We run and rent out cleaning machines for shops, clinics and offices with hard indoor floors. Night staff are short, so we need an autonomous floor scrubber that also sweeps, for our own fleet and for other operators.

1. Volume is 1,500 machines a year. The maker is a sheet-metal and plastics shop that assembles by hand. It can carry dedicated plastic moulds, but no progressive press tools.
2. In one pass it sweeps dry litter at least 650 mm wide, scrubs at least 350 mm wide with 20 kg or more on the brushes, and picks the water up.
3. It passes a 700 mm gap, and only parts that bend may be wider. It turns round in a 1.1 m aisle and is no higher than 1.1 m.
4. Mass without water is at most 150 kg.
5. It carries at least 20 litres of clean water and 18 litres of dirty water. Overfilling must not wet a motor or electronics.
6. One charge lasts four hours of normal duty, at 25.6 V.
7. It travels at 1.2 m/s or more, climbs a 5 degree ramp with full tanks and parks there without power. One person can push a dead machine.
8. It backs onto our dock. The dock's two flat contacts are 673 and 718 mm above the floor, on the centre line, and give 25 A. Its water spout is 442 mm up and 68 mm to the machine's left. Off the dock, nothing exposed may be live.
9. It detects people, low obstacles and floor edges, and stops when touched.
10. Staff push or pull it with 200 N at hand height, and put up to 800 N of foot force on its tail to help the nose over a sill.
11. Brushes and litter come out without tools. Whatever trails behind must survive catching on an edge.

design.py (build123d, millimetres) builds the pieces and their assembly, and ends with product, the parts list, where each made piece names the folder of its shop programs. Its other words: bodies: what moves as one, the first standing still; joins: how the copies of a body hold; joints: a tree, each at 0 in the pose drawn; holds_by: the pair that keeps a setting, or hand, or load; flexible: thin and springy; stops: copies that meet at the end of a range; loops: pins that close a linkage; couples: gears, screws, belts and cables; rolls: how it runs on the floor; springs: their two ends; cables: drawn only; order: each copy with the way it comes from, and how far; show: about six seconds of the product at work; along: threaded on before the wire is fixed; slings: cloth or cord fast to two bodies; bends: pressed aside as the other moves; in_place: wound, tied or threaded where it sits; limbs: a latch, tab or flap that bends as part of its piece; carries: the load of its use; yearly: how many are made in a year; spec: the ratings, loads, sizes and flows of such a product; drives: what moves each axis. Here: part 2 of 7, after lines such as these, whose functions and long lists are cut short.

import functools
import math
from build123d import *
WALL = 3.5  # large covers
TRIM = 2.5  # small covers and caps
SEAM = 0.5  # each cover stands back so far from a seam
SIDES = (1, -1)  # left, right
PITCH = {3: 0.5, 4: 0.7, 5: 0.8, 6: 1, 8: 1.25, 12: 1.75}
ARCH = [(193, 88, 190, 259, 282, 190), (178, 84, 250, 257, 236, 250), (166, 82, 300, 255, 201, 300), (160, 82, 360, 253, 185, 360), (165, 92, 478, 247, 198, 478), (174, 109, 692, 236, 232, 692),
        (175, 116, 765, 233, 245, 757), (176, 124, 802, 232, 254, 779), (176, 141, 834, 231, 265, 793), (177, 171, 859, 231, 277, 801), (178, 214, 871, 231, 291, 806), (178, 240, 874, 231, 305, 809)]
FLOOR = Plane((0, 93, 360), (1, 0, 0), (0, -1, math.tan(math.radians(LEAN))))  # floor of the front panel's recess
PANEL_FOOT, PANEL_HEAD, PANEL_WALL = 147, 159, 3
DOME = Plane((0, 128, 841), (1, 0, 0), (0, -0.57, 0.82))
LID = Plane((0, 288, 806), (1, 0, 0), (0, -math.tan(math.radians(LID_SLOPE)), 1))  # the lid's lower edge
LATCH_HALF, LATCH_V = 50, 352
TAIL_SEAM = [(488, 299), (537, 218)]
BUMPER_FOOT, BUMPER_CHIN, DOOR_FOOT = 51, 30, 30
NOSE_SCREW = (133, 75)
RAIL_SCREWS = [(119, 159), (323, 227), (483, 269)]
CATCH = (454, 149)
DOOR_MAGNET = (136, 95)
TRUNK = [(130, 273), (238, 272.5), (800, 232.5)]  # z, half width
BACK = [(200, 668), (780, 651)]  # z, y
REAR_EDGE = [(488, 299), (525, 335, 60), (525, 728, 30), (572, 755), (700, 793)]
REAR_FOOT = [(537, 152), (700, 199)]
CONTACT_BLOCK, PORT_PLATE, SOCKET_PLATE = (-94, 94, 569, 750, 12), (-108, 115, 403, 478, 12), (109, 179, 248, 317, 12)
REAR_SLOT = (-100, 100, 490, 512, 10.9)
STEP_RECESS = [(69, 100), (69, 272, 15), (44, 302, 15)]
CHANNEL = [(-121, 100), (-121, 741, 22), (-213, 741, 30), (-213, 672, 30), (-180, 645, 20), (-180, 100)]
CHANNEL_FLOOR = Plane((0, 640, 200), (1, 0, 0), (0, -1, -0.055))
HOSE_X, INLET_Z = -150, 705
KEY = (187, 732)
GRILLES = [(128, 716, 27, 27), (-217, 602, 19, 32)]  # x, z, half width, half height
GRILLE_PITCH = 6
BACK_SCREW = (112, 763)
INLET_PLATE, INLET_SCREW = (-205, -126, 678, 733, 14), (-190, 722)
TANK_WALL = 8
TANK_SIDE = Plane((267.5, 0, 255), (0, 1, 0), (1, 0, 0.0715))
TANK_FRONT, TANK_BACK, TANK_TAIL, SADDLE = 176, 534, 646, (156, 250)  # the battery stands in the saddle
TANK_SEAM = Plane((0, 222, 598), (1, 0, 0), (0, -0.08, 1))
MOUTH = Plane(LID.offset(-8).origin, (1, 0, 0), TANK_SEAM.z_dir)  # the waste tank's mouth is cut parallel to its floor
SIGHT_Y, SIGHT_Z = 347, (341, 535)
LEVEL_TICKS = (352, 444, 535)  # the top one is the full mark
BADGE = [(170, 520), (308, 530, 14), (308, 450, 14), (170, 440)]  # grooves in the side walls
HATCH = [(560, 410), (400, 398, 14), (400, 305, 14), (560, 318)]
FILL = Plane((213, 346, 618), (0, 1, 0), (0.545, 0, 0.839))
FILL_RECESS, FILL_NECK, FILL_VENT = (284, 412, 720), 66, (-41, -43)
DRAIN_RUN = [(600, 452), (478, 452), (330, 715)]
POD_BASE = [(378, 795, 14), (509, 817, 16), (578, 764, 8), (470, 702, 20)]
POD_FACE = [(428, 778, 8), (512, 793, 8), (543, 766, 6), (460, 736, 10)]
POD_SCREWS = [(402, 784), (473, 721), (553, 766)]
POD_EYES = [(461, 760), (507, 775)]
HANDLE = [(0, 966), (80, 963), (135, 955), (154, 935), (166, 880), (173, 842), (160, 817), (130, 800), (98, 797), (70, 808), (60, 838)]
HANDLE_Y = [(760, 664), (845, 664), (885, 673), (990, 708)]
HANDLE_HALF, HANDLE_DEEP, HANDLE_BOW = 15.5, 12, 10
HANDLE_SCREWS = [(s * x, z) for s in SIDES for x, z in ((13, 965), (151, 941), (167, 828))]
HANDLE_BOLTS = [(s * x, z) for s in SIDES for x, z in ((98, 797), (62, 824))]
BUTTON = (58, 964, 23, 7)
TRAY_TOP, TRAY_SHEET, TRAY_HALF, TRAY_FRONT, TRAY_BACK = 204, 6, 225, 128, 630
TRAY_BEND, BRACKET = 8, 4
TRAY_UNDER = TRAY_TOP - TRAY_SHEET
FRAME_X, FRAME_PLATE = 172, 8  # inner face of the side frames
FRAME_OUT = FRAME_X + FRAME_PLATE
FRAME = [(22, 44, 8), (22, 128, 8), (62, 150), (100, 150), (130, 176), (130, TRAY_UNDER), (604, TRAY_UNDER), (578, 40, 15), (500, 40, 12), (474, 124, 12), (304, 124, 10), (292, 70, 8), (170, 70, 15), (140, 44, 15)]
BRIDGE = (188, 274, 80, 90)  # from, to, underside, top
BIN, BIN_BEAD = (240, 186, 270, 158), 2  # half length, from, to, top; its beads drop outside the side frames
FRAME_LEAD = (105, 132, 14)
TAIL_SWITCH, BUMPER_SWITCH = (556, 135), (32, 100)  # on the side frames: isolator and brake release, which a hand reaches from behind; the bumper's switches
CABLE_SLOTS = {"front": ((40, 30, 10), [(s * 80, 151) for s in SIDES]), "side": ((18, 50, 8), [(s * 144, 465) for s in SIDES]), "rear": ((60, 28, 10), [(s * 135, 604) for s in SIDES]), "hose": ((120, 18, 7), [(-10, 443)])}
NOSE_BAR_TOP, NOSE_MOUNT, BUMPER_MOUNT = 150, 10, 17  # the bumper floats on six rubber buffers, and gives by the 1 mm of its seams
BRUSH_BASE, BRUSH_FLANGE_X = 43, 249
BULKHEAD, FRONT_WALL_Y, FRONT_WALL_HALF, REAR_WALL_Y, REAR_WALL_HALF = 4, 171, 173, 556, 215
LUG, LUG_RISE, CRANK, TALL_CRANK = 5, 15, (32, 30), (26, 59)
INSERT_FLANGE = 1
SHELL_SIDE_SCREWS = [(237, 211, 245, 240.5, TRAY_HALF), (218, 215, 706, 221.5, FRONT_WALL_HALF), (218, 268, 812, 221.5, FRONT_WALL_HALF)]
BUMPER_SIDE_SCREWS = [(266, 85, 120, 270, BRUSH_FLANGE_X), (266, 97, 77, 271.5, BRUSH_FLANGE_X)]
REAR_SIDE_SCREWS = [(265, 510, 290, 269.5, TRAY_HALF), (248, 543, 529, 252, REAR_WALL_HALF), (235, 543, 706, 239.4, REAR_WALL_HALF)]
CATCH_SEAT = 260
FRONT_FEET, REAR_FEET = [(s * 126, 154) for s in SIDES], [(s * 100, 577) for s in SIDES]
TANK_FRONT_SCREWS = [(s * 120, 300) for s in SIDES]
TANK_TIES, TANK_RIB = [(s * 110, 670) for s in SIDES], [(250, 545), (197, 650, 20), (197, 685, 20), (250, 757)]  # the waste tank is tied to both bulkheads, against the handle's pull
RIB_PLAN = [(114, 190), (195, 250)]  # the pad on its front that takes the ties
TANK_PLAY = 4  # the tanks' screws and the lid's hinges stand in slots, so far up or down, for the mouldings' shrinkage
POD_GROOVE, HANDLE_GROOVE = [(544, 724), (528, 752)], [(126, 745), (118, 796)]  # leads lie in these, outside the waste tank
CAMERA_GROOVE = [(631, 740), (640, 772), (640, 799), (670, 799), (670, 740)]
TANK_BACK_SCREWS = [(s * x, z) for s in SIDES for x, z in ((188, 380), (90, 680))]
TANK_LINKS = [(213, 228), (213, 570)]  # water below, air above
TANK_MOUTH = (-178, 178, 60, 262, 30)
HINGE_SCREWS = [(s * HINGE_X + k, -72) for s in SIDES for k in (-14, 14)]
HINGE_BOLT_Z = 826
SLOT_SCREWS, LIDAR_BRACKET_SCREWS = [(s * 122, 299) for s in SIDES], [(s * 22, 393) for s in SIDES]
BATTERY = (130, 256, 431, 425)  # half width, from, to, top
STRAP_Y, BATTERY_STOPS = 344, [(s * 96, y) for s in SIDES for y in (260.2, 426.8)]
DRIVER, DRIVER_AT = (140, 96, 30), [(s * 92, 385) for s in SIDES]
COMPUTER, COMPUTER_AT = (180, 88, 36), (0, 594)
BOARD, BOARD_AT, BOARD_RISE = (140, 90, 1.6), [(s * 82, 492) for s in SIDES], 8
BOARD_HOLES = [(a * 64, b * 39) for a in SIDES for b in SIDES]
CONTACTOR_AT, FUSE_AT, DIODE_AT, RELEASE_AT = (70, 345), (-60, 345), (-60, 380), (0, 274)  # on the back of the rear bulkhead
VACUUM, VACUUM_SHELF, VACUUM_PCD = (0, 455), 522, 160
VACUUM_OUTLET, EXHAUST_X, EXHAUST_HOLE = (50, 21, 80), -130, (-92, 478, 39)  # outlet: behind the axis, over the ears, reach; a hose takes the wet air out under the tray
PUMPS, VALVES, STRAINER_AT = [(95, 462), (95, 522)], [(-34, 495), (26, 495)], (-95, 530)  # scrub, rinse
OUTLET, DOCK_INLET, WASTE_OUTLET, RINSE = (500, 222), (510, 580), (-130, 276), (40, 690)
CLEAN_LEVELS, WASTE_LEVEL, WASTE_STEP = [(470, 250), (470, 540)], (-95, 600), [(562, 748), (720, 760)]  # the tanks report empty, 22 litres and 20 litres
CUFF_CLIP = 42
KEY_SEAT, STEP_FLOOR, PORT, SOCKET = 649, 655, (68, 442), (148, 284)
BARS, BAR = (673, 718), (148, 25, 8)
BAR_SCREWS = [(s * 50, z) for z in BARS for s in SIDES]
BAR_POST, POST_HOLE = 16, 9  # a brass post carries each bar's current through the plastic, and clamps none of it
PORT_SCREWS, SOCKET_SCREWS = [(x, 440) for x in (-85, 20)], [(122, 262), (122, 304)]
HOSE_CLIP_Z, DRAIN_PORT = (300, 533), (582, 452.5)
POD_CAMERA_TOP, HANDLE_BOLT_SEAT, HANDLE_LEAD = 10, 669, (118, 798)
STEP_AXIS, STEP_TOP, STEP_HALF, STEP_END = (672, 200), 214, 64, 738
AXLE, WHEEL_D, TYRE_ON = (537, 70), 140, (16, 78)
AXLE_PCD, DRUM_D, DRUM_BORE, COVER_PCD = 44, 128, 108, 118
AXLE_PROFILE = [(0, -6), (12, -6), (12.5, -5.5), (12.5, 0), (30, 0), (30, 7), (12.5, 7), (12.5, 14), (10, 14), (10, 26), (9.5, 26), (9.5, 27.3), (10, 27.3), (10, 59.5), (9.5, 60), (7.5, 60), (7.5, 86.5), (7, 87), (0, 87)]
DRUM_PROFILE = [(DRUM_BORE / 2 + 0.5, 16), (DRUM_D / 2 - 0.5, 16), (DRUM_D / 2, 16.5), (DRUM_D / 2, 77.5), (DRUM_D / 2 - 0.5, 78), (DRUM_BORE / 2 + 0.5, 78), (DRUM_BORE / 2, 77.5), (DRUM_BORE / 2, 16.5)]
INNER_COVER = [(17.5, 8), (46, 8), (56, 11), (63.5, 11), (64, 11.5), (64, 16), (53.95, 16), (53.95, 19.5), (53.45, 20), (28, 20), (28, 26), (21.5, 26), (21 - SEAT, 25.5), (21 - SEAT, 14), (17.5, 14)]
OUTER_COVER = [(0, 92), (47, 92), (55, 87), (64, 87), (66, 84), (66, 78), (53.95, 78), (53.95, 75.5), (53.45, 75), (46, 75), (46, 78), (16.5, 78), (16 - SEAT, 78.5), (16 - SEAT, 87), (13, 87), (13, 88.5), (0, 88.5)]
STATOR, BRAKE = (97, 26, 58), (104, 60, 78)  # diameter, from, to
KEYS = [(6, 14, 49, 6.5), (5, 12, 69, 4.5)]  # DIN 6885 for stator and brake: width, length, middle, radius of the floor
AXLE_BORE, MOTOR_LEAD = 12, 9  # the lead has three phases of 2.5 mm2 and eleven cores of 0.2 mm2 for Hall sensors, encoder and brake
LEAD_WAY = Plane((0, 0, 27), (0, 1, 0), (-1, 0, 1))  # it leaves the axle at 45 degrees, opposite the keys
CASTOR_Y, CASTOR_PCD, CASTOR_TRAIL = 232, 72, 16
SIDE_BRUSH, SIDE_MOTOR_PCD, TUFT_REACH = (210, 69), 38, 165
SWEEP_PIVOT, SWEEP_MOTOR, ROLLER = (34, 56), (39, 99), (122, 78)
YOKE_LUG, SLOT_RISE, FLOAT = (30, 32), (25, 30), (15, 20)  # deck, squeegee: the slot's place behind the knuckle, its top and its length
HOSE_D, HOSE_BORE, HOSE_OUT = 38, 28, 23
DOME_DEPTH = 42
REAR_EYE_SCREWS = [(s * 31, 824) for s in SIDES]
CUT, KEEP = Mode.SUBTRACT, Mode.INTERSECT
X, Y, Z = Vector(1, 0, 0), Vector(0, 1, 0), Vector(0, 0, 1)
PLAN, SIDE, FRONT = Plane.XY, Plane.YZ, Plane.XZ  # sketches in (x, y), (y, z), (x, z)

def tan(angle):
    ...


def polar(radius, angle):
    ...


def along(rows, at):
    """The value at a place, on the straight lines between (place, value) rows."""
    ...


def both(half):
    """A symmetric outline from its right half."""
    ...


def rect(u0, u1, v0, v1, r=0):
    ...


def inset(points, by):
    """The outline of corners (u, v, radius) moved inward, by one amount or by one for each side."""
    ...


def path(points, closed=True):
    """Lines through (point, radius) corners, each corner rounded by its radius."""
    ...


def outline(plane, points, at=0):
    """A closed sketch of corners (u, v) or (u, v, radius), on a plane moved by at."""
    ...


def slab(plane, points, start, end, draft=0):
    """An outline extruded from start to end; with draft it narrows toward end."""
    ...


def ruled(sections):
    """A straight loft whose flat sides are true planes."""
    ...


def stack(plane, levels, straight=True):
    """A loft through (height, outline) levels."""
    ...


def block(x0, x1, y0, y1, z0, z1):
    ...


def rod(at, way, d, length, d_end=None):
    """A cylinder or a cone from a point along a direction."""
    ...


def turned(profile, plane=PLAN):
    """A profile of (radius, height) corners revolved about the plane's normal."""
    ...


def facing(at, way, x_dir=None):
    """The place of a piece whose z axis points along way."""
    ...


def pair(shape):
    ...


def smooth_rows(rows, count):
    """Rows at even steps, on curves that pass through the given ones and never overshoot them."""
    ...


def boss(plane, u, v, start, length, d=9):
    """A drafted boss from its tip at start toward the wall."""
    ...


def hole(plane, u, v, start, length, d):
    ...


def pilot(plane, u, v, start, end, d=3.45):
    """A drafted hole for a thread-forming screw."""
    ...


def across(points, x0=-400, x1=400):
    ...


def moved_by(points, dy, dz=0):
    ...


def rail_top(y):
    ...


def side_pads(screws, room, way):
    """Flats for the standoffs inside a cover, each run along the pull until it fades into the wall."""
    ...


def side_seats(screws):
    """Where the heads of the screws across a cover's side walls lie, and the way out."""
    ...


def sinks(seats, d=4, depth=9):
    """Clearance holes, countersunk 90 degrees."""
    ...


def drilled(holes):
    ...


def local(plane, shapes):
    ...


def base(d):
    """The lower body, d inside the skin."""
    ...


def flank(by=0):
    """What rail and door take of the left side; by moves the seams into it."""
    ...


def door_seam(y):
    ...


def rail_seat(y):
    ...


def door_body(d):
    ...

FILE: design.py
def make_side_door(side=1):
    (y0, z0), (y1, z1) = TAIL_SEAM
    edge = [(80, door_seam(80) - SEAM), (80, BUMPER_FOOT), (140, BUMPER_FOOT, 12), (162, DOOR_FOOT, 15), (459, DOOR_FOOT, 5), (461, 118, 55), (y1 - 1, 153), (y1 - 1, z1), (525, door_seam(525) - SEAM)]
    with BuildPart() as p:
        add(door_body(0) & flank(SEAM) & across(edge))
        add(door_body(WALL), mode=CUT)
        add([boss(SIDE, *at, x, 40, 15) & base(WALL / 2) for at, x in ((DOOR_MAGNET, BRUSH_FLANGE_X), (CATCH, CATCH_SEAT))])
        add([hole(SIDE, *DOOR_MAGNET, BRUSH_FLANGE_X - 1, 5, 10.1), pilot(SIDE, *DOOR_MAGNET, BRUSH_FLANGE_X, BRUSH_FLANGE_X + 21, 9), hole(SIDE, *CATCH, CATCH_SEAT - 1, 40, 5.5), hole(SIDE, *CATCH, CATCH_SEAT + 3.5, 20, 10.5)], mode=CUT)
        if side < 0:
            mirror(about=Plane.YZ, mode=Mode.REPLACE)
    return p.part


# ---------- Rear cover
REAR = Plane((0, 0, 0), (1, 0, 0), (0, -1, 0))  # sketches in (x, z); heights are -y


def back_y(z):
    return along(BACK, z)


def rear_dent(points, floor, d=0, draft=3):
    """A recess in the rear cover with its floor at y = floor."""
    return stack(REAR, [(-floor + d, inset(points, -d)), (-690, inset(points, -d - (690 - floor + d) * tan(draft)))])


def plate_floor(plate):
    return round(back_y(plate[3])) - 6


def channel(d):
    edge = moved_by(CHANNEL, 0, -CHANNEL_FLOOR.origin.Z)
    return stack(CHANNEL_FLOOR, [(d, inset(edge, 1 - d)), (-70, inset(edge, -d - 5))])


def channel_at(z, out=0, x=HOSE_X):
    """A point on the floor of the hose channel, or out from it."""
    return CHANNEL_FLOOR.from_local_coords((x, (z - CHANNEL_FLOOR.origin.Z) / CHANNEL_FLOOR.y_dir.Z, -out))


def inlet_seat(out, way=1):
    return [(channel_at(INLET_SCREW[1], out, INLET_SCREW[0]), CHANNEL_FLOOR.z_dir * -way)]


def trunk_plan(z, d):
    half = along(TRUNK, z)
    return inset(both([(half + 1.5, 470 - 2 * d), (half - 1.8, back_y(z), 102)]), d)


@functools.cache
def rear_body(d):
    body = stack(PLAN, [(z, trunk_plan(z, d)) for z in (TRUNK[0][0] - d, TRUNK[1][0], TRUNK[2][0] + d)])
    plates = [rear_dent(rect(*plate), plate_floor(plate), d) for plate in (CONTACT_BLOCK, PORT_PLATE, SOCKET_PLATE)]
    key = rod((KEY[0], KEY_SEAT - d, KEY[1]), -Y, 40 - 2 * d, 40, 45 - 2 * d)
    return (body + key).cut(*plates, rear_dent(both(STEP_RECESS), STEP_FLOOR, d), channel(d))


def rear_zone(by=0):
    """All that lies behind the rear cover's front and top edges."""
    (y0, z0), (y1, z1) = TAIL_SEAM
    return across([(y1 + by, 100), (y1 + by, z1), *((y + by, z - by * (z > 740), *r) for y, z, *r in REAR_EDGE), (760, REAR_EDGE[-1][1] - by), (760, 100)])


def under_rear(by=0):
    return across([*moved_by(REAR_FOOT, 0, by), (800, REAR_FOOT[1][1] + by), (800, 60), (REAR_FOOT[0][0] - 5, 60), (REAR_FOOT[0][0] - 5, REAR_FOOT[0][1] - 1.5 + by)])


def drain_notch(by=0):
    y, z = DRAIN_PORT
    return across(inset([(500, z - 28), (y + 27, z - 24, 22), (y + 27, z + 24, 22), (500, z + 28)], -by), -300, -200)


def grille_holes():
    steps = range(-6, 7)
    return [(x + i * GRILLE_PITCH, z + k * GRILLE_PITCH) for x, z, a, b in GRILLES for i in steps for k in steps if math.hypot(i * GRILLE_PITCH / a, k * GRILLE_PITCH / b) <= 1]


@functools.cache
def rear_moulding():
    with BuildPart() as p:
        add(rear_body(0) & rear_zone())
        add(rear_body(WALL), mode=CUT)
        add(side_pads(REAR_SIDE_SCREWS, rear_body(WALL / 2), Y) + [rod((s * BACK_SCREW[0], TANK_TAIL + INSERT_FLANGE, BACK_SCREW[1]), Y, 11, 2.5, 12) for s in SIDES])
        windows = [rect(*REAR_SLOT), rect(-76, 76, 100, 224), rect(-55, 55, 585, 630, 6)]
        add([under_rear(), drain_notch(), *(slab(REAR, w, -600, -700) for w in windows), *(hole(REAR, x, z, -600, -100, 3) for x, z in grille_holes())], mode=CUT)
    return p.part


def rear_holes():
    floors = [(CONTACT_BLOCK, [*((*at, 4.5) for at in BAR_SCREWS), *((0, z, POST_HOLE) for z in BARS)]), (PORT_PLATE, [(*PORT, 22.5), *((*at, 3.4) for at in PORT_SCREWS)]), (SOCKET_PLATE, [(*SOCKET, 22.5), *((*at, 3.4) for at in SOCKET_SCREWS)])]
    return [*((Vector(x, plate_floor(plate), z), -Y, d, 12) for plate, spots in floors for x, z, d in spots), (Vector(KEY[0], KEY_SEAT, KEY[1]), -Y, 22.5, 14),
            (channel_at(INLET_Z) + Y * 2, -Y, 39, 20), *((channel_at(z), CHANNEL_FLOOR.z_dir, 4.5, 8) for z in HOSE_CLIP_Z), (*inlet_seat(0, -1)[0], 4.5, 8)]


def back_sinks():
    return [(Vector(s * BACK_SCREW[0], back_y(BACK_SCREW[1]) - 0.3, BACK_SCREW[1]), Y) for s in SIDES]


def make_rear_cover():
    with BuildPart() as p:
        add(rear_moulding())
        add(drilled(rear_holes()) + sinks(side_seats(REAR_SIDE_SCREWS) + back_sinks()), mode=CUT)
    return p.part


# ---------- Tanks
def tank_x(z):
    return TANK_SIDE.origin.X - (z - TANK_SIDE.origin.Z) * TANK_SIDE.z_dir.Z / TANK_SIDE.z_dir.X


def on_wall(y, z, out=0, side=1):
    """A point of a tank's side wall."""
    p = Vector(tank_x(z), y, z) + TANK_SIDE.z_dir * out
    return Vector(side * p.X, p.Y, p.Z)


@functools.cache
def pillar_edge(z):
    rows = smooth_rows(ARCH, 60)
    return along([(r[5], r[3]) for r in rows], z), along([(r[5], r[4]) for r in rows], z)


def groove(points, d, bend=0):
    """A round groove of width d along a line; a straight one has round ends."""
    if len(points) == 2:
        length = (points[1] - points[0]).length
        way = (points[1] - points[0]).normalized()
        outward = Y if abs(way.X) > 0.9 else X * math.copysign(1, points[0].X)
        return turned(rect(0, d / 2, -d / 2, length + d / 2)[:1] + rect(0, d / 2, -d / 2, length + d / 2, d / 2 - 0.2)[1:3] + [(0, length + d / 2)], Plane(points[0], outward - way * outward.dot(way), way))
    line = path([(p, bend) for p in points], False)
    return Solid.sweep(Face(Wire.make_circle(d / 2, Plane(points[0], z_dir=points[1] - points[0]))), line)


def rounded(shape, r):
    return shape.fillet(r, shape.edges())


def half_space(plane, at):
    """All above a plane moved by at."""
    return plane.location * block(-600, 600, -600, 700, at, 700)


def leaning(plan, z, d):
    """The section at z of the face that lies d behind a leaning wall."""
    middles = lambda at: [(Vector(a[:2]) + Vector(b[:2])) / 2 for a, b in zip(plan(at), plan(at)[1:] + plan(at)[:1])]
    ways = [(Vector(b[:2]) - Vector(a[:2])).normalized() for a, b in zip(plan(z), plan(z)[1:] + plan(z)[:1])]
    return inset(plan(z), [d * math.hypot(1, way.cross(high - low).Z / 20) for way, low, high in zip(ways, middles(z - 10), middles(z + 10))])


def drain_groove(d):
    return groove([on_wall(y, z, 7, -1) for y, z in DRAIN_RUN], 43 + 2 * d, 45)


@functools.cache
def clean_body(d):
    def bevel(z):
        x, y = pillar_edge(z)
        return both([(150, TANK_FRONT), (x - 11.5, y - 4), (2 * tank_x(z) - x + 11.5, y + 36), (320, 600)])
    plan = lambda z: inset(both([(tank_x(z), 100), (tank_x(z), TANK_BACK, 10), (SADDLE[0], TANK_BACK, 10), (*SADDLE, 12)]), d)
    body = stack(PLAN, [(z, plan(z)) for z in (TRAY_TOP + d, 660)]) - half_space(TANK_SEAM, -d) & stack(PLAN, [(z, leaning(bevel, z, d)) for z in range(TRAY_TOP - 6, 690, 40)], False)
    ledges = [(120, 150), (120, 266), (214, 266), (323, 150)], [(200, 140), (200, rail_top(200) + 4), (600, rail_top(600) + 4), (600, 140)]
    notches = [n for ledge in ledges for n in pair(rounded(across(inset(ledge, -d), TRAY_HALF - TRAY_SHEET - TRAY_BEND - d, 320), 2 + d))]
    lines = [groove([on_wall(y, z, 1, s) for y, z, *_ in line], 8 + 2 * d, 14) for line, s in ((BADGE, 1), (BADGE, -1), (HATCH, -1))]
    wells = [turned([(0, -14 - d), (20 + d, -14 - d, 4 + d), (20 + d, 20), (0, 20)], Plane(on_wall(SIGHT_Y, z), Y + TANK_SIDE.y_dir * 0.3, TANK_SIDE.z_dir)) for z in SIGHT_Z]
    facet = rounded(FILL.location * block(-57 - d, 61 + d, -80, 60, -PANEL_WALL - d, 40), 4 + d)
    ticks = [facing(on_wall(SIGHT_Y + 39, z), TANK_SIDE.z_dir, Y) * block(-5, 5, -1, 1, -0.6, 1) for z in LEVEL_TICKS if not d]
    for tool in (*ticks, *notches, facet, *lines, *wells, groove([on_wall(SIGHT_Y, z, 0.5) for z in SIGHT_Z], 19 + 2 * d), drain_groove(d), *seam_grooves(d)):
        body -= tool
    return body


def seam_grooves(d):
    seam_z = lambda y: TANK_SEAM.origin.Z - (y - TANK_SEAM.origin.Y) * TANK_SEAM.z_dir.Y / TANK_SEAM.z_dir.Z
    return [groove([on_wall(y, seam_z(y), 0.5, s) for y in (190, 560)], 7 + 2 * d) for s in SIDES]


@functools.cache
def waste_body(d):
    def plan(z):
        x, y = pillar_edge(min(z, 757))
        y += max(z - 757, 0) * 0.52
        return both([(150, y - 9), (min(x - 10.5, tank_x(z) - 7) - max(z - 757, 0) * 0.06, y - 4), (tank_x(z), y + 16), (tank_x(z), TANK_TAIL, 104)])
    pad = across(inset(TANK_RIB, d)) & slab(PLAN, inset(both(RIB_PLAN), d), 610, 760)
    body = stack(PLAN, [(z, leaning(plan, z, d)) for z in range(580, 900, 26)], False) & half_space(TANK_SEAM, d)
    body -= half_space(LID, -2 - d)
    body += pad
    step = across(inset([(TANK_BACK, 500), (TANK_BACK, 722, 8), (*WASTE_STEP[0], 20), WASTE_STEP[1], (720, 500)], -d))
    y0, y1, top = FILL_RECESS
    recess = rounded(across(inset([(y0 - 4, 540), (y1, 540), (y1, top + 3), (y0 + 16, top - 5)], -d), 156 - d, 300), 16 + d)
    latch = rounded(LID.location * block(-LATCH_HALF - 4 - d, LATCH_HALF + 4 + d, LATCH_V - 1 - d, 420, -34 - d, 40), 3 + d)
    catch = groove([LID.from_local_coords((s * (LATCH_HALF - 12), LATCH_V - 1, -24)) for s in SIDES], 8 + 2 * d)
    leads = [[on_wall(y, z, -1.5, s) for y, z in POD_GROOVE] for s in SIDES] + [[Vector(s * x, TANK_TAIL - 1.5, z) for x, z in HANDLE_GROOVE] for s in SIDES]
    eye = rounded(across(inset(CAMERA_GROOVE, -d), -5 - d, 5 + d), 3 + d)
    for tool in (step, recess, latch, catch, eye, *(groove(line, 9 + 2 * d) for line in leads), groove([on_wall(y, z, 7, -1) for y, z in DRAIN_RUN[1:]], 43 + 2 * d), *seam_grooves(d)):
        body -= tool
    return body


@functools.cache
def clean_half(side, d):
    # The clean water tank is two mouldings that meet behind the front bulkhead, so that each leaves a two-part mould
    return clean_body(d) & block(side * (SEAM + d), side * 400, 0, 700, 0, 900)


def make_clean_tank(side):
    with BuildPart() as p:
        add(clean_half(side, 0))
        add([clean_half(side, TANK_WALL), *drilled(clean_holes(side))], mode=CUT)
    return p.part


def make_waste_tank():
    """Built square to its floor, from the level of its mouth."""
    with BuildPart() as p:
        add(local(MOUTH, waste_body(0)))
        add([local(MOUTH, waste_body(TANK_WALL)), *drilled(waste_holes()), slab(PLAN, rect(*TANK_MOUTH), 0, 40)], mode=CUT)
    return p.part


def filler_body(d):
    return slab(PLAN, inset(rect(-54, 58, -60, 40, 26), d), -75, -d, 2)


def filler_zone(by=0):
    """What the clean tank leaves of the filler's skirt."""
    return local(FILL, half_space(TANK_SEAM, by) + half_space(TANK_SIDE, by) + half_space(FILL, by - PANEL_WALL))


def filler_bore():
    return boss(PLAN, 0, 0, -PANEL_WALL, 70, FILL_NECK - 6)


def make_filler():
    with BuildPart() as p:
        add(filler_body(0) & filler_zone())
        add(filler_body(PANEL_WALL), mode=CUT)
        add(rod((0, 0, 0), Z, FILL_NECK, 9, FILL_NECK - 0.2))
        add([filler_bore(), hole(PLAN, *FILL_VENT, 1, -PANEL_WALL - 2, 4)], mode=CUT)
    return p.part


def make_fill_cap():
    r = FILL_NECK / 2 - 2.6
    with BuildPart() as p:
        add(turned([(0, -1), (r - 0.8, -1), (r, 1), (r + 0.1, 9), (47.3, 9), (47.5, 2), (50, 2), (49.6, 12, 2.5), (r - 2.6, 12), (r - 3.4, 2), (0, 2)]))
        add(slab(PLAN, rect(1.6 - r, r - 1.6, -6, 6), 1, 12, 3))
        add([slab(PLAN, rect(5 - r, r - 5, -3.3, 3.3), -2, 9.2, 3), rod((14, 0, 8), Z, 2, 5)], mode=CUT)
    return p.part


POD = Plane(on_wall(0, 0), (0, 1, 0), TANK_SIDE.z_dir)  # the left tank wall; sketches in (y, z)
POD_TOP = Plane((0, 790, 31), (1, 0, 0), (0, -0.33, 1))


def pod_body(d):
    face = [(y, (z - POD_TOP.origin.Y) * 1.05, r) for y, z, r in inset(POD_FACE, d / 2)]
    body = ruled([outline(PLAN, inset(POD_BASE, d), -d), outline(PLAN, inset(POD_BASE, d + 0.4), 4 - d / 2), outline(POD_TOP, face, -d)])
    return body.cut(*(rod((y, z, POD_CAMERA_TOP + TRIM - d), Z, 21 + 2 * d, 30, 29 + 2 * d) for y, z in POD_EYES))


def make_camera_pod(side=1):
    with BuildPart() as p:
        add(pod_body(0))
        add(pod_body(TRIM), mode=CUT)
        add([boss(PLAN, y, z, INSERT_FLANGE, 30, 12) & pod_body(TRIM / 2) for y, z in POD_SCREWS])
        add([*(t for y, z in POD_SCREWS for t in (hole(PLAN, y, z, 0, 6, 4.5), boss(PLAN, y, z, INSERT_FLANGE + TRIM, 30, 8.2))), *(hole(PLAN, y, z, 0, 30, 16.5) for y, z in POD_EYES)], mode=CUT)
        if side < 0:
            mirror(about=Plane.YZ, mode=Mode.REPLACE)
    return p.part


# ---------- Handle
def handle_y(x, z):
    """The parting between the handle's shells."""
    return sum(along(HANDLE_Y, z + k) for k in (-20, -10, 0, 10, 20)) / 5 - HANDLE_BOW * (max(abs(x) - 100, 0) / 70) ** 2

@functools.cache
def handle_body(way, d, past=0, wider=0):
    """The front (way -1) or rear (way 1) half of the loop, d inside its skin and reaching past the parting."""
    line = Edge.make_spline([(x, 0, z) for x, z in [*((-x, z) for x, z in HANDLE[:0:-1]), *HANDLE]])
    half, deep, sections = HANDLE_HALF - d + wider, HANDLE_DEEP - d, []
    shape = [(1, 0), (0.97, 0.45), (0.8, 0.86), (0.42, 0.99), (0, 1)]
    for k in range(41):
        t = (k + (d > 0) * 0.1 * (1 - k / 20)) / 40
        middle, out = line.position_at(t), line.tangent_at(t).cross(Y)
        slope = (handle_y(*tuple(middle + out * 8)[::2]) - handle_y(*tuple(middle - out * 8)[::2])) / 16
        points = [middle + out * (u * half) + Y * (handle_y(middle.X, middle.Z) + slope * u * half + way * (h * deep if h else -past)) for u, h in both(shape)]
        sections.append(Wire([Edge.make_spline(points, parameters=list(range(len(points)))), Edge.make_line(points[-1], points[0])]))
    return Solid.make_loft(sections)


def button_outline(side, by=0):
    x, z, a, b = BUTTON
    return inset(rect(side * x - a, side * x + a, z - b, z + b, 4), by)


def handle_seats(way=0):
    """The screws that join the handle's shells: the lowest pair goes in from behind, the rest from the front."""
    fixings = [(Vector(x, handle_y(x, z), z), Y if z == HANDLE_SCREWS[-1][1] else -Y) for x, z in HANDLE_SCREWS]
    return [(at + out * 5, out) for at, out in fixings if out.Y * way >= 0]


def make_handle_shell(way):
    post = lambda x, z, d: rod((x, handle_y(x, z) + way * (0.02 if z < 826 else 1.6), z), Y * way, d, 25, d + 0.5)
    with BuildPart() as p:
        add(handle_body(way, 0))
        add(handle_body(way, PANEL_WALL, 2).cut(*(post(x, z, 9) for x, z in HANDLE_SCREWS), *(post(x, z, 15) for x, z in HANDLE_BOLTS)), mode=CUT)
        if way < 0:
            add([rod((x, TANK_TAIL + INSERT_FLANGE, z), Y, 13, 8, 13.4) for x, z in HANDLE_BOLTS])
            add([slab(FRONT, button_outline(s), -660, -720) for s in SIDES] + [rod((s * HANDLE_LEAD[0], 640, HANDLE_LEAD[1]), Y, 8, 20) for s in SIDES], mode=CUT)
        add([turned([(0, -10), (1.6, -10), (1.6, 0), (3, 0), (3, 25), (0, 25)], Plane(at, X, out)) for at, out in handle_seats(way)], mode=CUT)
        add([rod(at - out * 3, -out, 2.3, 11) for at, out in handle_seats(-way)], mode=CUT)
        add([turned([(0, -30), (3.3, -30), (3.3, -20), (3.5, -5), (3.4, 0), (5.3, 0), (5.5, 20), (0, 20)], Plane((x, HANDLE_BOLT_SEAT, z), X, Y)) for x, z in HANDLE_BOLTS], mode=CUT)
    return p.part


# ---------- Sheet metal and fixings
def bent(plane, line, t, start, end, r=None):
    """Sheet t thick, folded along an open line of its middle with inner radius r, from start to end."""
    spots = [Vector(p[0], p[1]) for p in line]
    ways = [(b - a).normalized() for a, b in zip(spots, spots[1:])]
    radii = [p[2] if len(p) > 2 else r or t for p in line]

    def edge(hand):
        corners = []
        for p, a, b, inner in zip(spots, ways[:1] + ways, ways + ways[-1:], radii):
            q, turn = p + Z.cross(a + b) * (hand * t / 2 / (1 + a.dot(b))), a.cross(b).Z
            corners.append((q.X, q.Y, 0 if abs(turn) < 1e-6 else inner + t * (turn * hand < 0)))
        return corners
    return slab(plane, edge(1) + edge(-1)[::-1], start, end)


def seats(plane, spots, at, way=1):
    """Screw seats on a plane: the points under the heads, and the way out."""
    return [(plane.from_local_coords((u, v, at)), plane.z_dir * way) for u, v in spots]


def bores(fixings, d, depth=14):
    return [rod(at + way, -way, d, depth + 1) for at, way in fixings]


def upright_slots(spots, d, play, y):
    """Through a bulkhead at y, for screws that may stand so much higher or lower."""
    return [slab(FRONT, centred((d, d + 2 * play, d / 2), at), 1 - y, -1 - y - BULKHEAD) for at in spots]


def places(fixings, out=0):
    return [facing(at + way * out, way) for at, way in fixings]


def ring(centre, pcd, count, first=0):
    return [(centre[0] + u, centre[1] + v) for u, v in (polar(pcd / 2, first + 360 * k / count) for k in range(count))]


def posts(screws, frame_x):
    """The feet of the standoffs that a cover's side screws go into."""
    return [(Vector(s * foot, y, z), X * s) for x, y, z, seat, foot in screws if foot == frame_x for s in SIDES]


def rail_seats():
    return [(Vector(s * (rail_seat(y) + 3), y, z), X * s) for s in SIDES for y, z in RAIL_SCREWS]


def ears(at, reach):
    return [(at[0] + s * reach, at[1]) for s in SIDES]


def tray_seats():
    """Screws into the tray, by what they hold."""
    return {"walls": seats(PLAN, FRONT_FEET + REAR_FEET, TRAY_TOP + BULKHEAD), "strap": seats(PLAN, [p for s in SIDES for p in ears((0, STRAP_Y + s * 35), BATTERY[0] + 15)], TRAY_TOP + 2),
            "pumps": seats(PLAN, [p for group, reach in ((PUMPS, 30), (VALVES, 22), ([STRAINER_AT], 30)) for at in group for p in ears(at, reach)], TRAY_TOP + 3), "stops": seats(PLAN, BATTERY_STOPS, TRAY_TOP)}


def wall_seats():
    """Screws into the front and rear bulkheads, by what they hold."""
    tabs = lambda at, size: [(at[0] + s * (size[0] / 2 - 8), at[1] + k * (size[1] / 2 - 6)) for s in SIDES for k in SIDES]
    return {"boxes": seats(FRONT, [p for at in DRIVER_AT for p in tabs(at, DRIVER)] + tabs(COMPUTER_AT, COMPUTER), 4 - FRONT_WALL_Y),
            "boards": seats(FRONT, [(x + u, z + v) for x, z in BOARD_AT for u, v in BOARD_HOLES], -FRONT_WALL_Y),
            "hinges": seats(FRONT, [(x, HINGE_BOLT_Z) for x, _ in HINGE_SCREWS], -FRONT_WALL_Y),
            "release": seats(FRONT, [(RELEASE_AT[0], RELEASE_AT[1] + s * 46) for s in SIDES], -REAR_WALL_Y - BULKHEAD - 3, -1),
            "power": seats(FRONT, ears(CONTACTOR_AT, 32) + ears(FUSE_AT, 36) + ears(DIODE_AT, 36), -REAR_WALL_Y - BULKHEAD - 3, -1)}


def switch_spots():
    """Screws of the switches on a side frame."""
    return {"tail": ears(TAIL_SWITCH, 26), "bumper": [(BUMPER_SWITCH[0], BUMPER_SWITCH[1] + s * 14) for s in SIDES]}


def switch_seats(which):
    return [seat for s in SIDES for seat in (seats(SIDE, switch_spots()[which], s * (FRAME_X - 3), -s) if which == "tail" else seats(SIDE, switch_spots()[which], s * (FRAME_OUT + 3), s))]


def centred(size, at=(0, 0)):
    """A rounded rectangle of (width, height, radius) about a point."""
    w, h, r = size
    return rect(at[0] - w / 2, at[0] + w / 2, at[1] - h / 2, at[1] + h / 2, r)


def make_tray():
    side, middle = TRAY_HALF - TRAY_SHEET / 2, TRAY_TOP - TRAY_SHEET / 2
    flange = [(200, 190), (200, 254, 5), (220, 254, 5), (220, 218), (244, 218), (310, 240, 5), (440, 240), (474, 284, 5), (502, 301, 4), (522, 301, 5), (522, 190)]
    fix = tray_seats()
    with BuildPart() as p:
        add(bent(FRONT, [(-side, 310), (-side, middle), (side, middle), (side, 310)], TRAY_SHEET, -200, -522, TRAY_BEND) & across(flange))
        add(slab(PLAN, both([(FRAME_OUT + 3, TRAY_FRONT, 3), (FRAME_OUT + 3, 178), (TRAY_HALF - 19, 193), (TRAY_HALF - 19, 529), (TRAY_HALF - 2, 545, 8), (TRAY_HALF - 2, 604, 10), (190, TRAY_BACK, 10)]), TRAY_UNDER, TRAY_TOP))
        slots = [rect(-19, 51, 100, 171, 4), rect(-20, 52, 615, 700, 4), *(centred(size, at) for size, spots in CABLE_SLOTS.values() for at in spots)]
        add([slab(PLAN, s, 190, 210) for s in slots] + [hole(PLAN, *STRAINER_AT, 190, 20, 40), hole(PLAN, *EXHAUST_HOLE[:2], 190, 20, EXHAUST_HOLE[2])], mode=CUT)
        add(bores(fix["walls"] + fix["strap"], 6) + bores(fix["pumps"] + fix["stops"], 4) + bores(hanger_seats(), 6.6), mode=CUT)
        add(bores(posts(SHELL_SIDE_SCREWS + REAR_SIDE_SCREWS, TRAY_HALF) + [s for s in rail_seats() if s[0].Y > 150], 4, 9), mode=CUT)
    return p.part


def make_side_frame():
    """Lies from x = 0 outward."""
    with BuildPart() as p:
        with BuildSketch(SIDE):
            add(Face(outline(PLAN, FRAME)))
            add(Face(outline(PLAN, rect(BIN[1] - 3, BIN[2] + 3, BRIDGE[3] - 0.5, BIN[3] + 3, 3))), mode=CUT)
            for spots, d in (([AXLE], 25.2), (ring(AXLE, AXLE_PCD, 4, 45), 6.6), ([SWEEP_PIVOT], 6.6), ([CATCH], 5), ([FRAME_LEAD[:2]], FRAME_LEAD[2]), *((spots, 4) for spots in switch_spots().values())):
                with Locations(*spots):
                    Circle(d / 2, mode=CUT)
        extrude(amount=FRAME_PLATE)
    return p.part


def make_castor_bridge():
    with BuildPart() as p:
        with BuildSketch(PLAN.offset(BRIDGE[2])):
            with Locations((0, (BRIDGE[0] + BRIDGE[1]) / 2)):
                Rectangle(2 * FRAME_X, BRIDGE[1] - BRIDGE[0])
            with Locations(*ring((0, CASTOR_Y), CASTOR_PCD, 4, 45)):
                Circle(3, mode=CUT)
        extrude(amount=BRIDGE[3] - BRIDGE[2])
    return p.part


def make_nose_bar():
    with BuildPart() as p:
        with BuildSketch(PLAN.offset(NOSE_BAR_TOP - BRACKET)):
            with Locations((0, NOSE_SCREW[1] + 2)):
                Rectangle(2 * FRAME_X, 26)
            with Locations(*ears((0, NOSE_SCREW[1]), NOSE_SCREW[0])):
                Circle(2, mode=CUT)
        extrude(amount=BRACKET)
    return p.part


def make_brush_bracket(side=1):
    x, z = BRUSH_FLANGE_X - BRACKET / 2, BRUSH_BASE + BRACKET / 2
    with BuildPart() as p:
        add(bent(FRONT, [(FRAME_OUT, z), (x, z), (x, 175)], BRACKET, -42, -146))
        add(across([(42, 30), (42, 66), (76, 90, 8), (76, 130, 6), (110, 168, 6), (146, 168, 8), (146, 30)]), mode=KEEP)
        add([hole(PLAN, *SIDE_BRUSH, 40, 10, 26.2), *(hole(PLAN, u, v, 40, 10, 4.5) for u, v in ring(SIDE_BRUSH, SIDE_MOTOR_PCD, 4, 45))], mode=CUT)
        add(bores([s for s in posts(BUMPER_SIDE_SCREWS, BRUSH_FLANGE_X) + rail_seats() if s[0].X > 0 and s[0].Y < 150], 4, 8), mode=CUT)
        if side < 0:
            mirror(about=Plane.YZ, mode=Mode.REPLACE)
    return p.part


def plate(points, t, holes=(), slots=()):
    """A flat piece on z = 0, with (u, v, d) holes and (u, v, d, travel, angle) slots."""
    with BuildPart() as p:
        with BuildSketch():
            add(Face(outline(PLAN, points)))
            for u, v, d in holes:
                with Locations((u, v)):
                    Circle(d / 2, mode=CUT)
            for u, v, d, travel, angle in slots:
                with Locations((u, v)):
                    SlotCenterToCenter(travel, d, angle, mode=CUT)
        extrude(amount=t)
    return p.part


def make_gusset():
    return plate([(0, 0), (41, 0), (41, -14), (14, -46), (0, -46)], LUG, [(14, -18, 6.6)])


def make_short_lug(rise=LUG_RISE):
    return plate([(-12, 0), (12, 0), (8, rise + 8, 7), (-8, rise + 8, 7)], LUG, [(0, rise, 6.2)])


def make_slotted_lug(k):
    """The actuator's pin lifts deck (0) or squeegee (1) by the slot's top. At work it stands in the slot's middle, so that they follow the floor both ways."""
    rise, length = SLOT_RISE[k], FLOAT[k]
    return plate([(-12, 0), (12, 0), (8, rise + 8, 7), (-8, rise + 8, 7)], LUG, slots=[(0, rise - length / 2, 6.2, length, 90)])


def make_cranked_lug(crank):
    u, v = crank
    return plate([(-15, 0), (10, 0), (10, v - 8.5, 4), (u + 8.5, v - 8.5, 8), (u + 8.5, v + 8.5, 8), (-4, v + 8.5, 10)], LUG, [(u, v, 6.2)])


def make_step_lug():
    y, z = STEP_AXIS
    return plate([(596, TRAY_UNDER), (TRAY_BACK + 4, TRAY_UNDER), (TRAY_BACK + 14, z + 9, 4), (y + 10, z + 9, 9), (y + 10, z - 13, 9), (610, z - 28, 8)], LUG, [(y, z, 8.2)])


def make_drain_tab():
    y, z = DRAIN_PORT
    return plate([(REAR_WALL_Y + BULKHEAD, z - 28), (y + 26, z - 28, 10), (y + 26, z + 28, 10), (REAR_WALL_Y + BULKHEAD, z + 28)], BULKHEAD, [(y, z, 31)])


def make_front_bulkhead():
    y, x, fix = FRONT_WALL_Y + BULKHEAD / 2, FRONT_WALL_HALF - BULKHEAD / 2, wall_seats()
    web = both([(FRONT_WALL_HALF - 10, TRAY_TOP + 12), (FRONT_WALL_HALF - 10, 826), (140, 826), (134, 840, 4), (72, 840, 4), (60, 785, 10)])
    with BuildPart() as p:
        add(slab(FRONT, web, -FRONT_WALL_Y, -FRONT_WALL_Y - BULKHEAD))
        for s in SIDES:
            add(bent(SIDE, [(143, TRAY_TOP + BULKHEAD / 2), (y, TRAY_TOP + BULKHEAD / 2), (y, 240)], BULKHEAD, s * 102, s * 150))
            for _, at, z, *_ in SHELL_SIDE_SCREWS[1:]:
                add(bent(PLAN, [(s * 140, y), (s * x, y), (s * x, at + 8)], BULKHEAD, z - 8, z + 10))
        add([slab(FRONT, rect(s * 75 - 30, s * 75 + 30, 700, 760, 15), -160, -180) for s in SIDES], mode=CUT)
        add(bores(fix["boxes"] + posts(SHELL_SIDE_SCREWS, FRONT_WALL_HALF), 4, 8) + bores(fix["boards"], 3), mode=CUT)
        add(upright_slots([(x, HINGE_BOLT_Z) for x, _ in HINGE_SCREWS], 4.5, TANK_PLAY, FRONT_WALL_Y), mode=CUT)
        add(bores(tray_seats()["walls"][:2], 6.6, 4) + upright_slots(TANK_FRONT_SCREWS + TANK_TIES, 6.6, TANK_PLAY, FRONT_WALL_Y), mode=CUT)
    return p.part


def make_rear_bulkhead():
    y, x = REAR_WALL_Y + BULKHEAD / 2, REAR_WALL_HALF - BULKHEAD / 2
    with BuildPart() as p:
        add(bent(PLAN, [(-x, TANK_BACK + 1), (-x, y), (x, y), (x, TANK_BACK + 1)], BULKHEAD, TRAY_TOP + 14, 716))
        add(bent(SIDE, [(588, TRAY_TOP + BULKHEAD / 2), (y, TRAY_TOP + BULKHEAD / 2), (y, 240)], BULKHEAD, -130, 130))
        windows = [rect(40, 170, 240, 312, 15), rect(-170, -40, 240, 312, 15), rect(-165, -40, 400, 462, 15), rect(30, 165, 400, 462, 15), rect(-100, 30, 534, 620, 15), rect(HOSE_X - 26, HOSE_X + 26, INLET_Z - 26, 730, 20), rect(-60, 60, 672, 730, 10)]
        add([slab(FRONT, w, -550, -565) for w in windows], mode=CUT)
        add(bores(wall_seats()["power"] + wall_seats()["release"] + mask_seats() + posts(REAR_SIDE_SCREWS, REAR_WALL_HALF), 4, 8), mode=CUT)
        add(bores(tray_seats()["walls"][2:], 6.6, 4) + upright_slots(TANK_BACK_SCREWS, 6.6, TANK_PLAY, REAR_WALL_Y), mode=CUT)
    return p.part


def make_vacuum_shelf():
    z = VACUUM_SHELF - BULKHEAD / 2
    with BuildPart() as p:
        add(bent(FRONT, [(-104, z - 36), (-104, z), (104, z), (104, z - 36)], BULKHEAD, -362, -REAR_WALL_Y))
        add(across([(362, z + 5), (362, z - 18), (REAR_WALL_Y, z - 36), (REAR_WALL_Y, z + 5)]), mode=KEEP)
        add([hole(PLAN, *VACUUM, z - 5, 10, 104), *(hole(PLAN, u, v, z - 5, 10, 4) for u, v in ring(VACUUM, VACUUM_PCD, 3, 90))], mode=CUT)
    return p.part


def make_sensor_shelf():
    y = REAR_WALL_Y + BULKHEAD
    return plate([(-42, y), (42, y), (42, 646, 10), (-42, 646, 10)], BULKHEAD, [(s * 31, 618, 4) for s in SIDES])


def make_battery_clamp():
    half, top, foot = BATTERY[0] + 1.5, BATTERY[3] + 1, TRAY_TOP + 1
    with BuildPart() as p:
        add(bent(FRONT, [(half - 50, top), (half, top), (half, foot), (half + 22, foot)], 2, -50, 50))
        add([hole(PLAN, BATTERY[0] + 15, s * 35, foot - 2, 4, 6.6) for s in SIDES], mode=CUT)
    return p.part


def lidar_seats():
    return seats(DOME, ears((0, 0), 20), -DOME_DEPTH - BRACKET, -1)


def make_lidar_bracket():
    """Carries the 3D lidar behind the front shell."""
    web, shelf = FLOOR.offset(-WALL - BRACKET / 2), DOME.offset(-DOME_DEPTH - BRACKET / 2)
    corner = Axis(web.origin, web.y_dir).intersect(shelf)
    line = [web.from_local_coords((0, LIDAR_BRACKET_SCREWS[0][1] - 11, 0)), corner, shelf.from_local_coords((0, 16, 0))]
    with BuildPart() as p:
        add(bent(SIDE, [(q.Y, q.Z) for q in line], BRACKET, -32, 32))
        add(bores(seats(FLOOR, LIDAR_BRACKET_SCREWS, 0), 4, 8) + bores(lidar_seats(), 3.4, 5), mode=CUT)
    return p.part


def make_step():
    (y, z), x, top = STEP_AXIS, STEP_HALF - 1.5, STEP_TOP - 1.5
    with BuildPart() as p:
        add(bent(FRONT, [(-x, 170), (-x, top), (x, top), (x, 170)], 3, -y + 8, -y - 24))
        add(slab(PLAN, both([(STEP_HALF - 10, y - 8), (STEP_HALF - 10, y + 28), (STEP_HALF - 4, y + 30), (STEP_HALF - 4, y + 42, 8), (40, STEP_END, 10)]), STEP_TOP - 3, STEP_TOP))
        add(pair(across([(y - 8, z + 4), (TRAY_BACK + 8, TRAY_UNDER), (TRAY_BACK - 12, TRAY_UNDER), (TRAY_BACK - 12, z - 11, 3), (y - 8, z - 14)], STEP_HALF - 3, STEP_HALF)))
        add([across([(y - 8, z - 14), (y + 8, z - 14), (y + 25, z - 2), (y + 25, 160), (y - 9, 160)]), rod((-99, y, z), X, 8.2, 198)], mode=CUT)
    return p.part


# ---------- Holes in the tanks: mouth, way in, diameter, depth
def tank_inserts():
    """Closed-end rivet nuts in the tanks' walls: the mouth, and the way out."""
    back = seats(FRONT, TANK_BACK_SCREWS, -TANK_BACK, -1)
    pods = [(Vector(s * q.X, q.Y, q.Z), Vector(s * POD.z_dir.X, 0, POD.z_dir.Z)) for s in SIDES for q in (POD.from_local_coords(at) for at in POD_SCREWS)]
    return {"clean M6": seats(FRONT, TANK_FRONT_SCREWS, -TANK_FRONT) + back[::2], "waste M6": back[1::2] + seats(FRONT, TANK_TIES, -TANK_RIB[1][0]), "handle": seats(FRONT, HANDLE_BOLTS, -TANK_TAIL, -1),
            "waste M4": pods + seats(FRONT, ears((0, BACK_SCREW[1]), BACK_SCREW[0]) + REAR_EYE_SCREWS, -TANK_TAIL, -1) + cuff_seat(21)}


def cuff_seat(depth):
    """The point that lies depth behind the middle of the drain hose's cuff, and the way out of the wall."""
    (*_, start), way = drain_line()
    out = Vector(-TANK_SIDE.z_dir.X, 0, TANK_SIDE.z_dir.Z)
    return [(start + way * CUFF_CLIP - out * depth, out)]


def tank_ports():
    floor = lambda x, y: Axis((x, y, 0), (0, 0, 1)).intersect(TANK_SEAM)
    down = (Vector(0, *WASTE_STEP[1]) - Vector(0, *WASTE_STEP[0])).cross(X).normalized()
    return {"tails": seats(SIDE, [OUTLET], -SADDLE[0]) + seats(SIDE, [DOCK_INLET], SADDLE[0], -1), "clean levels": seats(SIDE, CLEAN_LEVELS, SADDLE[0], -1), "fill": [(floor(192, FILL.origin.Y), TANK_SEAM.z_dir)],
            "waste level": [(Vector(*WASTE_LEVEL, along(WASTE_STEP, WASTE_LEVEL[1])), down)], "rinse": seats(FRONT, ears((0, RINSE[1]), RINSE[0]), -TANK_BACK, -1),
            "drain": [(floor(*WASTE_OUTLET), -TANK_SEAM.z_dir)], "air": [(floor(*VACUUM) - Z * 3, -Z)], "inlet": [(Vector(HOSE_X, TANK_BACK + 4, INLET_Z), Y)]}


def clean_holes(side):
    port, links = tank_ports(), seats(SIDE, TANK_LINKS, side * SEAM, -side)
    sight = [(on_wall(SIGHT_Y, z, -14), TANK_SIDE.z_dir) for z in SIGHT_Z]
    return [(at, -way, d, 12, d in PITCH) for fixings, d in ((tank_inserts()["clean M6"], 9), (port["tails"] + port["clean levels"] + sight, 12), (port["fill"], 44), (links, 25)) for at, way in fixings if at.X * side > 0]


def waste_holes():
    port, inserts = tank_ports(), tank_inserts()
    return [(local(MOUTH, at), local(MOUTH, MOUTH.origin - way), d, 36 if d == 6 and at.Z == BACK_SCREW[1] else 17 if d in (6, HOSE_D, 40) else 12, d == 12) for fixings, d in ((inserts["waste M6"] + inserts["handle"], 9), (inserts["waste M4"], 6), (port["waste level"] + port["rinse"], 12), (port["drain"], 25), (port["air"], 40), (port["inlet"], HOSE_D)) for at, way in fixings]


# ---------- Drive wheel
def axle_holes():
    return [*((Vector(u, v, 0), Z, 6, 9.5, 6) for u, v in ring((0, 0), AXLE_PCD, 4, 45)), (Vector(0, 0, -6), Z, AXLE_BORE, LEAD_WAY.origin.Z + 11), (LEAD_WAY.origin + LEAD_WAY.z_dir * 21, -LEAD_WAY.z_dir, AXLE_BORE, 21)]


def make_axle():
    with BuildPart() as p:
        add(turned(AXLE_PROFILE))
        add(drilled(axle_holes()) + [key_place(k) * make_key(*KEYS[k][:2]) for k in (0, 1)], mode=CUT)
    return p.part


def key_place(k):
    _, _, middle, floor = KEYS[k]
    return facing((floor, 0, middle), X, Z)


def make_key(wide, length):
    with BuildPart() as p:
        with BuildSketch():
            SlotOverall(length, wide)
        extrude(amount=wide)
    return p.part


def keyed_bore(k, d):
    """The bore of a hub that slides over the axle and its key."""
    wide, _, _, floor = KEYS[k]
    return [rod((0, 0, 0), Z, d + 0.02, 99), block(0, floor + wide + 0.3, -wide / 2 - 0.01, wide / 2 + 0.01, 0, 99)]


def make_brake_magnet():
    d, start, end = BRAKE
    with BuildPart() as p:
        add(turned([(0, start), (d / 2, start), (d / 2, end - 6), (14, end - 6), (14, end - 1.5), (10.2, end - 1), (10.2, end), (0, end)]))
        add(keyed_bore(1, 15), mode=CUT)
    return p.part


def make_circlip():
    """DIN 471, 20 x 1.2, as it sits in its groove."""
    with BuildPart() as p:
        with BuildSketch():
            with Locations((0, 0.5)):
                Circle(11.6)
            with Locations((0, -11)):
                Rectangle(11.6, 4)
            Circle(13.5, mode=KEEP)
            Circle(9.5, mode=CUT)
            with Locations((0, -11)):
                Rectangle(3.6, 8, mode=CUT)
        extrude(amount=1.2)
    return p.part


def cover_screws():
    return ring((0, 0), COVER_PCD, 6)


def drum_holes():
    return [(Vector(u, v, z), way, 3, 12, 3) for z, way in zip(TYRE_ON, (Z, -Z)) for u, v in cover_screws()]


def make_drum():
    with BuildPart() as p:
        add(turned(DRUM_PROFILE))
        add(drilled(drum_holes()), mode=CUT)
    return p.part


def cover_seats(outer):
    return seats(PLAN, cover_screws(), 86.8) if outer else seats(PLAN, cover_screws(), 11.2, -1)


def make_wheel_cover(outer):
    with BuildPart() as p:
        add(turned(OUTER_COVER if outer else INNER_COVER))
        add(sinks(cover_seats(outer), 3, 12), mode=CUT)
    return p.part


def make_tyre():
    with BuildPart() as p:
        add(turned([(DRUM_D / 2, TYRE_ON[0]), (WHEEL_D / 2, TYRE_ON[0], 4), (WHEEL_D / 2, TYRE_ON[1], 4), (DRUM_D / 2, TYRE_ON[1])]))
    return p.part


def sleeve(inner, outer, start, end):
    """A plain ring, for bought parts."""
    with BuildPart() as p:
        with BuildSketch(PLAN.offset(start)):
            Circle(outer / 2)
            if inner:
                Circle(inner / 2, mode=CUT)
        extrude(amount=end - start)
    return p.part


def make_stator():
    d, start, end = STATOR
    with BuildPart() as p:
        add(turned([(0, start + 1.3), (16, start + 1.3), (16, 38), (30, 38), (30, start + 2), (d / 2, start + 2), (d / 2, end), (30, end), (30, 46), (16, 46), (16, end + 2), (0, end + 2)]))
        with BuildSketch(PLAN.offset(start)):
            with PolarLocations(d / 2 - 5, 18):
                Rectangle(12, 2.5)
        extrude(amount=40, mode=CUT)
        add([block(-29, 0, -6.6, 6.6, start, 54), *keyed_bore(0, 20)], mode=CUT)  # the window passes the lead to the windings and on to the brake
    return p.part


def make_castor_head(plate_size, pcd, stem):
    """Hangs under z = 0."""
    with BuildPart() as p:
        add(rod((0, 0, -4), -Z, plate_size * 0.75, 4))
        add(rod((0, 0, -4), Z, plate_size * 0.75, 4) if stem else slab(PLAN, rect(-plate_size / 2, plate_size / 2, -plate_size / 2, plate_size / 2, 6), -4, 0))
        add(rod((0, 0, 0), Z, 8, stem) if stem else [hole(PLAN, u, v, -10, 11, 6.6) for u, v in ring((0, 0), pcd, 4, 45)], mode=Mode.ADD if stem else CUT)
        add(rod((0, 0, -8), -Z, 8, 5))
    return p.part


def make_castor_fork(height, d, width):
    half, axle = width / 2 + 1, (CASTOR_TRAIL, d / 2 - height)
    with BuildPart() as p:
        add(across([(-d * 0.32, -8.1), (d * 0.4, -8.1), (axle[0] + 9, axle[1] - 7, 6), (axle[0] - 8, axle[1] - 7, 6)], -half - 2.5, half + 2.5))
        add([block(-half, half, -50, 50, -99, -11), rod((0, 0, 0), -Z, 8.1, 12)], mode=CUT)
        add([rod((-half - 3, *axle), X, 6, 2 * half + 6), *pair(rod((half + 2, *axle), X, 10, 4.5))])
    return p.part


def make_small_wheel(d, width, bore):
    with BuildPart() as p:
        h = width / 2
        add(turned([(bore / 2, -h), (d * 0.2, -h), (d * 0.22, 1.5 - h), (d * 0.3, 1.5 - h), (d * 0.32, -h), (d / 2, -h, width / 4), (d / 2, h, width / 4), (d * 0.32, h), (d * 0.3, h - 1.5), (d * 0.22, h - 1.5), (d * 0.2, h), (bore / 2, h)]))
    return p.part


# ---------- Motors and actuators: the flange lies on z = 0, the shaft points to -z
def make_motor_case(d, length, pilot, shaft, pcd, screw):
    with BuildPart() as p:
        add(turned([(shaft / 2 + 0.05, -3), (pilot / 2, -3), (pilot / 2, 0), (d / 2, 0), (d / 2, length * 0.42), (d / 2 - 2, length * 0.42), (d / 2 - 2, length - 8), (d / 2 - 1, length - 8), (d / 2 - 1, length, 3), (0, length), (0, 14), (shaft / 2 + 0.05, 14)]))
        add([hole(PLAN, u, v, -1, 11, screw) for u, v in ring((0, 0), pcd, 4, 45)], mode=CUT)
    return p.part


def make_motor_shaft(d, reach, tapped=0):
    with BuildPart() as p:
        add(rod((0, 0, 14), -Z, d - 0.02, reach + 14))
        add(block(d / 2 - 1, d, -d, d, -reach - 1, -reach + 14), mode=CUT)
        if tapped:
            add(rod((0, 0, -reach), Z, tapped, 12), mode=CUT)
    return p.part


def fork(at, way):
    """The slot and pin hole in an actuator's end."""
    return [block(-2.7, 2.7, -20, 20, at - 12 * way, at + 12 * way), rod((-20, 0, at), X, 6.05, 40)]


def make_actuator_body(longer=0):
    """Its rear pin lies at the origin, and its rod runs out along +z."""
    with BuildPart() as p:
        add([slab(SIDE, [(-8, -8, 7), (8, -8, 7), (8, 14), (-8, 14)], -8, 8), slab(PLAN, rect(-15, 45, -15, 15, 10), 13, 36), rod((0, 0, 30), Z, 26, 58 + longer), rod((30, 0, 30), Z, 27, 52)])
        add([*fork(0, 1), rod((0, 0, 15), Z, 16.1, 80 + longer)], mode=CUT)
    return p.part


def make_actuator_rod(longer=0):
    """Its pin lies at the origin."""
    with BuildPart() as p:
        add([rod((0, 0, -91 - longer), Z, 16, 78 + longer), slab(SIDE, [(-8, 8, 7), (8, 8, 7), (8, -15), (-8, -15)], -8, 8)])
        add(fork(0, 1), mode=CUT)
    return p.part


def pin_profile(d, grip):
    """A headed pin with a groove for a DIN 6799 clip; the head bears on z = 0."""
    r, root, end = (d - 0.05) / 2, d / 2 - 0.5, -grip - 4
    return [(0, 3), (d * 0.75, 3), (d * 0.75, 0), (r, 0), (r, -grip - 0.1), (root, -grip - 0.1), (root, -grip - 1.2), (r, -grip - 1.2), (r, end + 0.6), (r - 0.6, end), (0, end)]
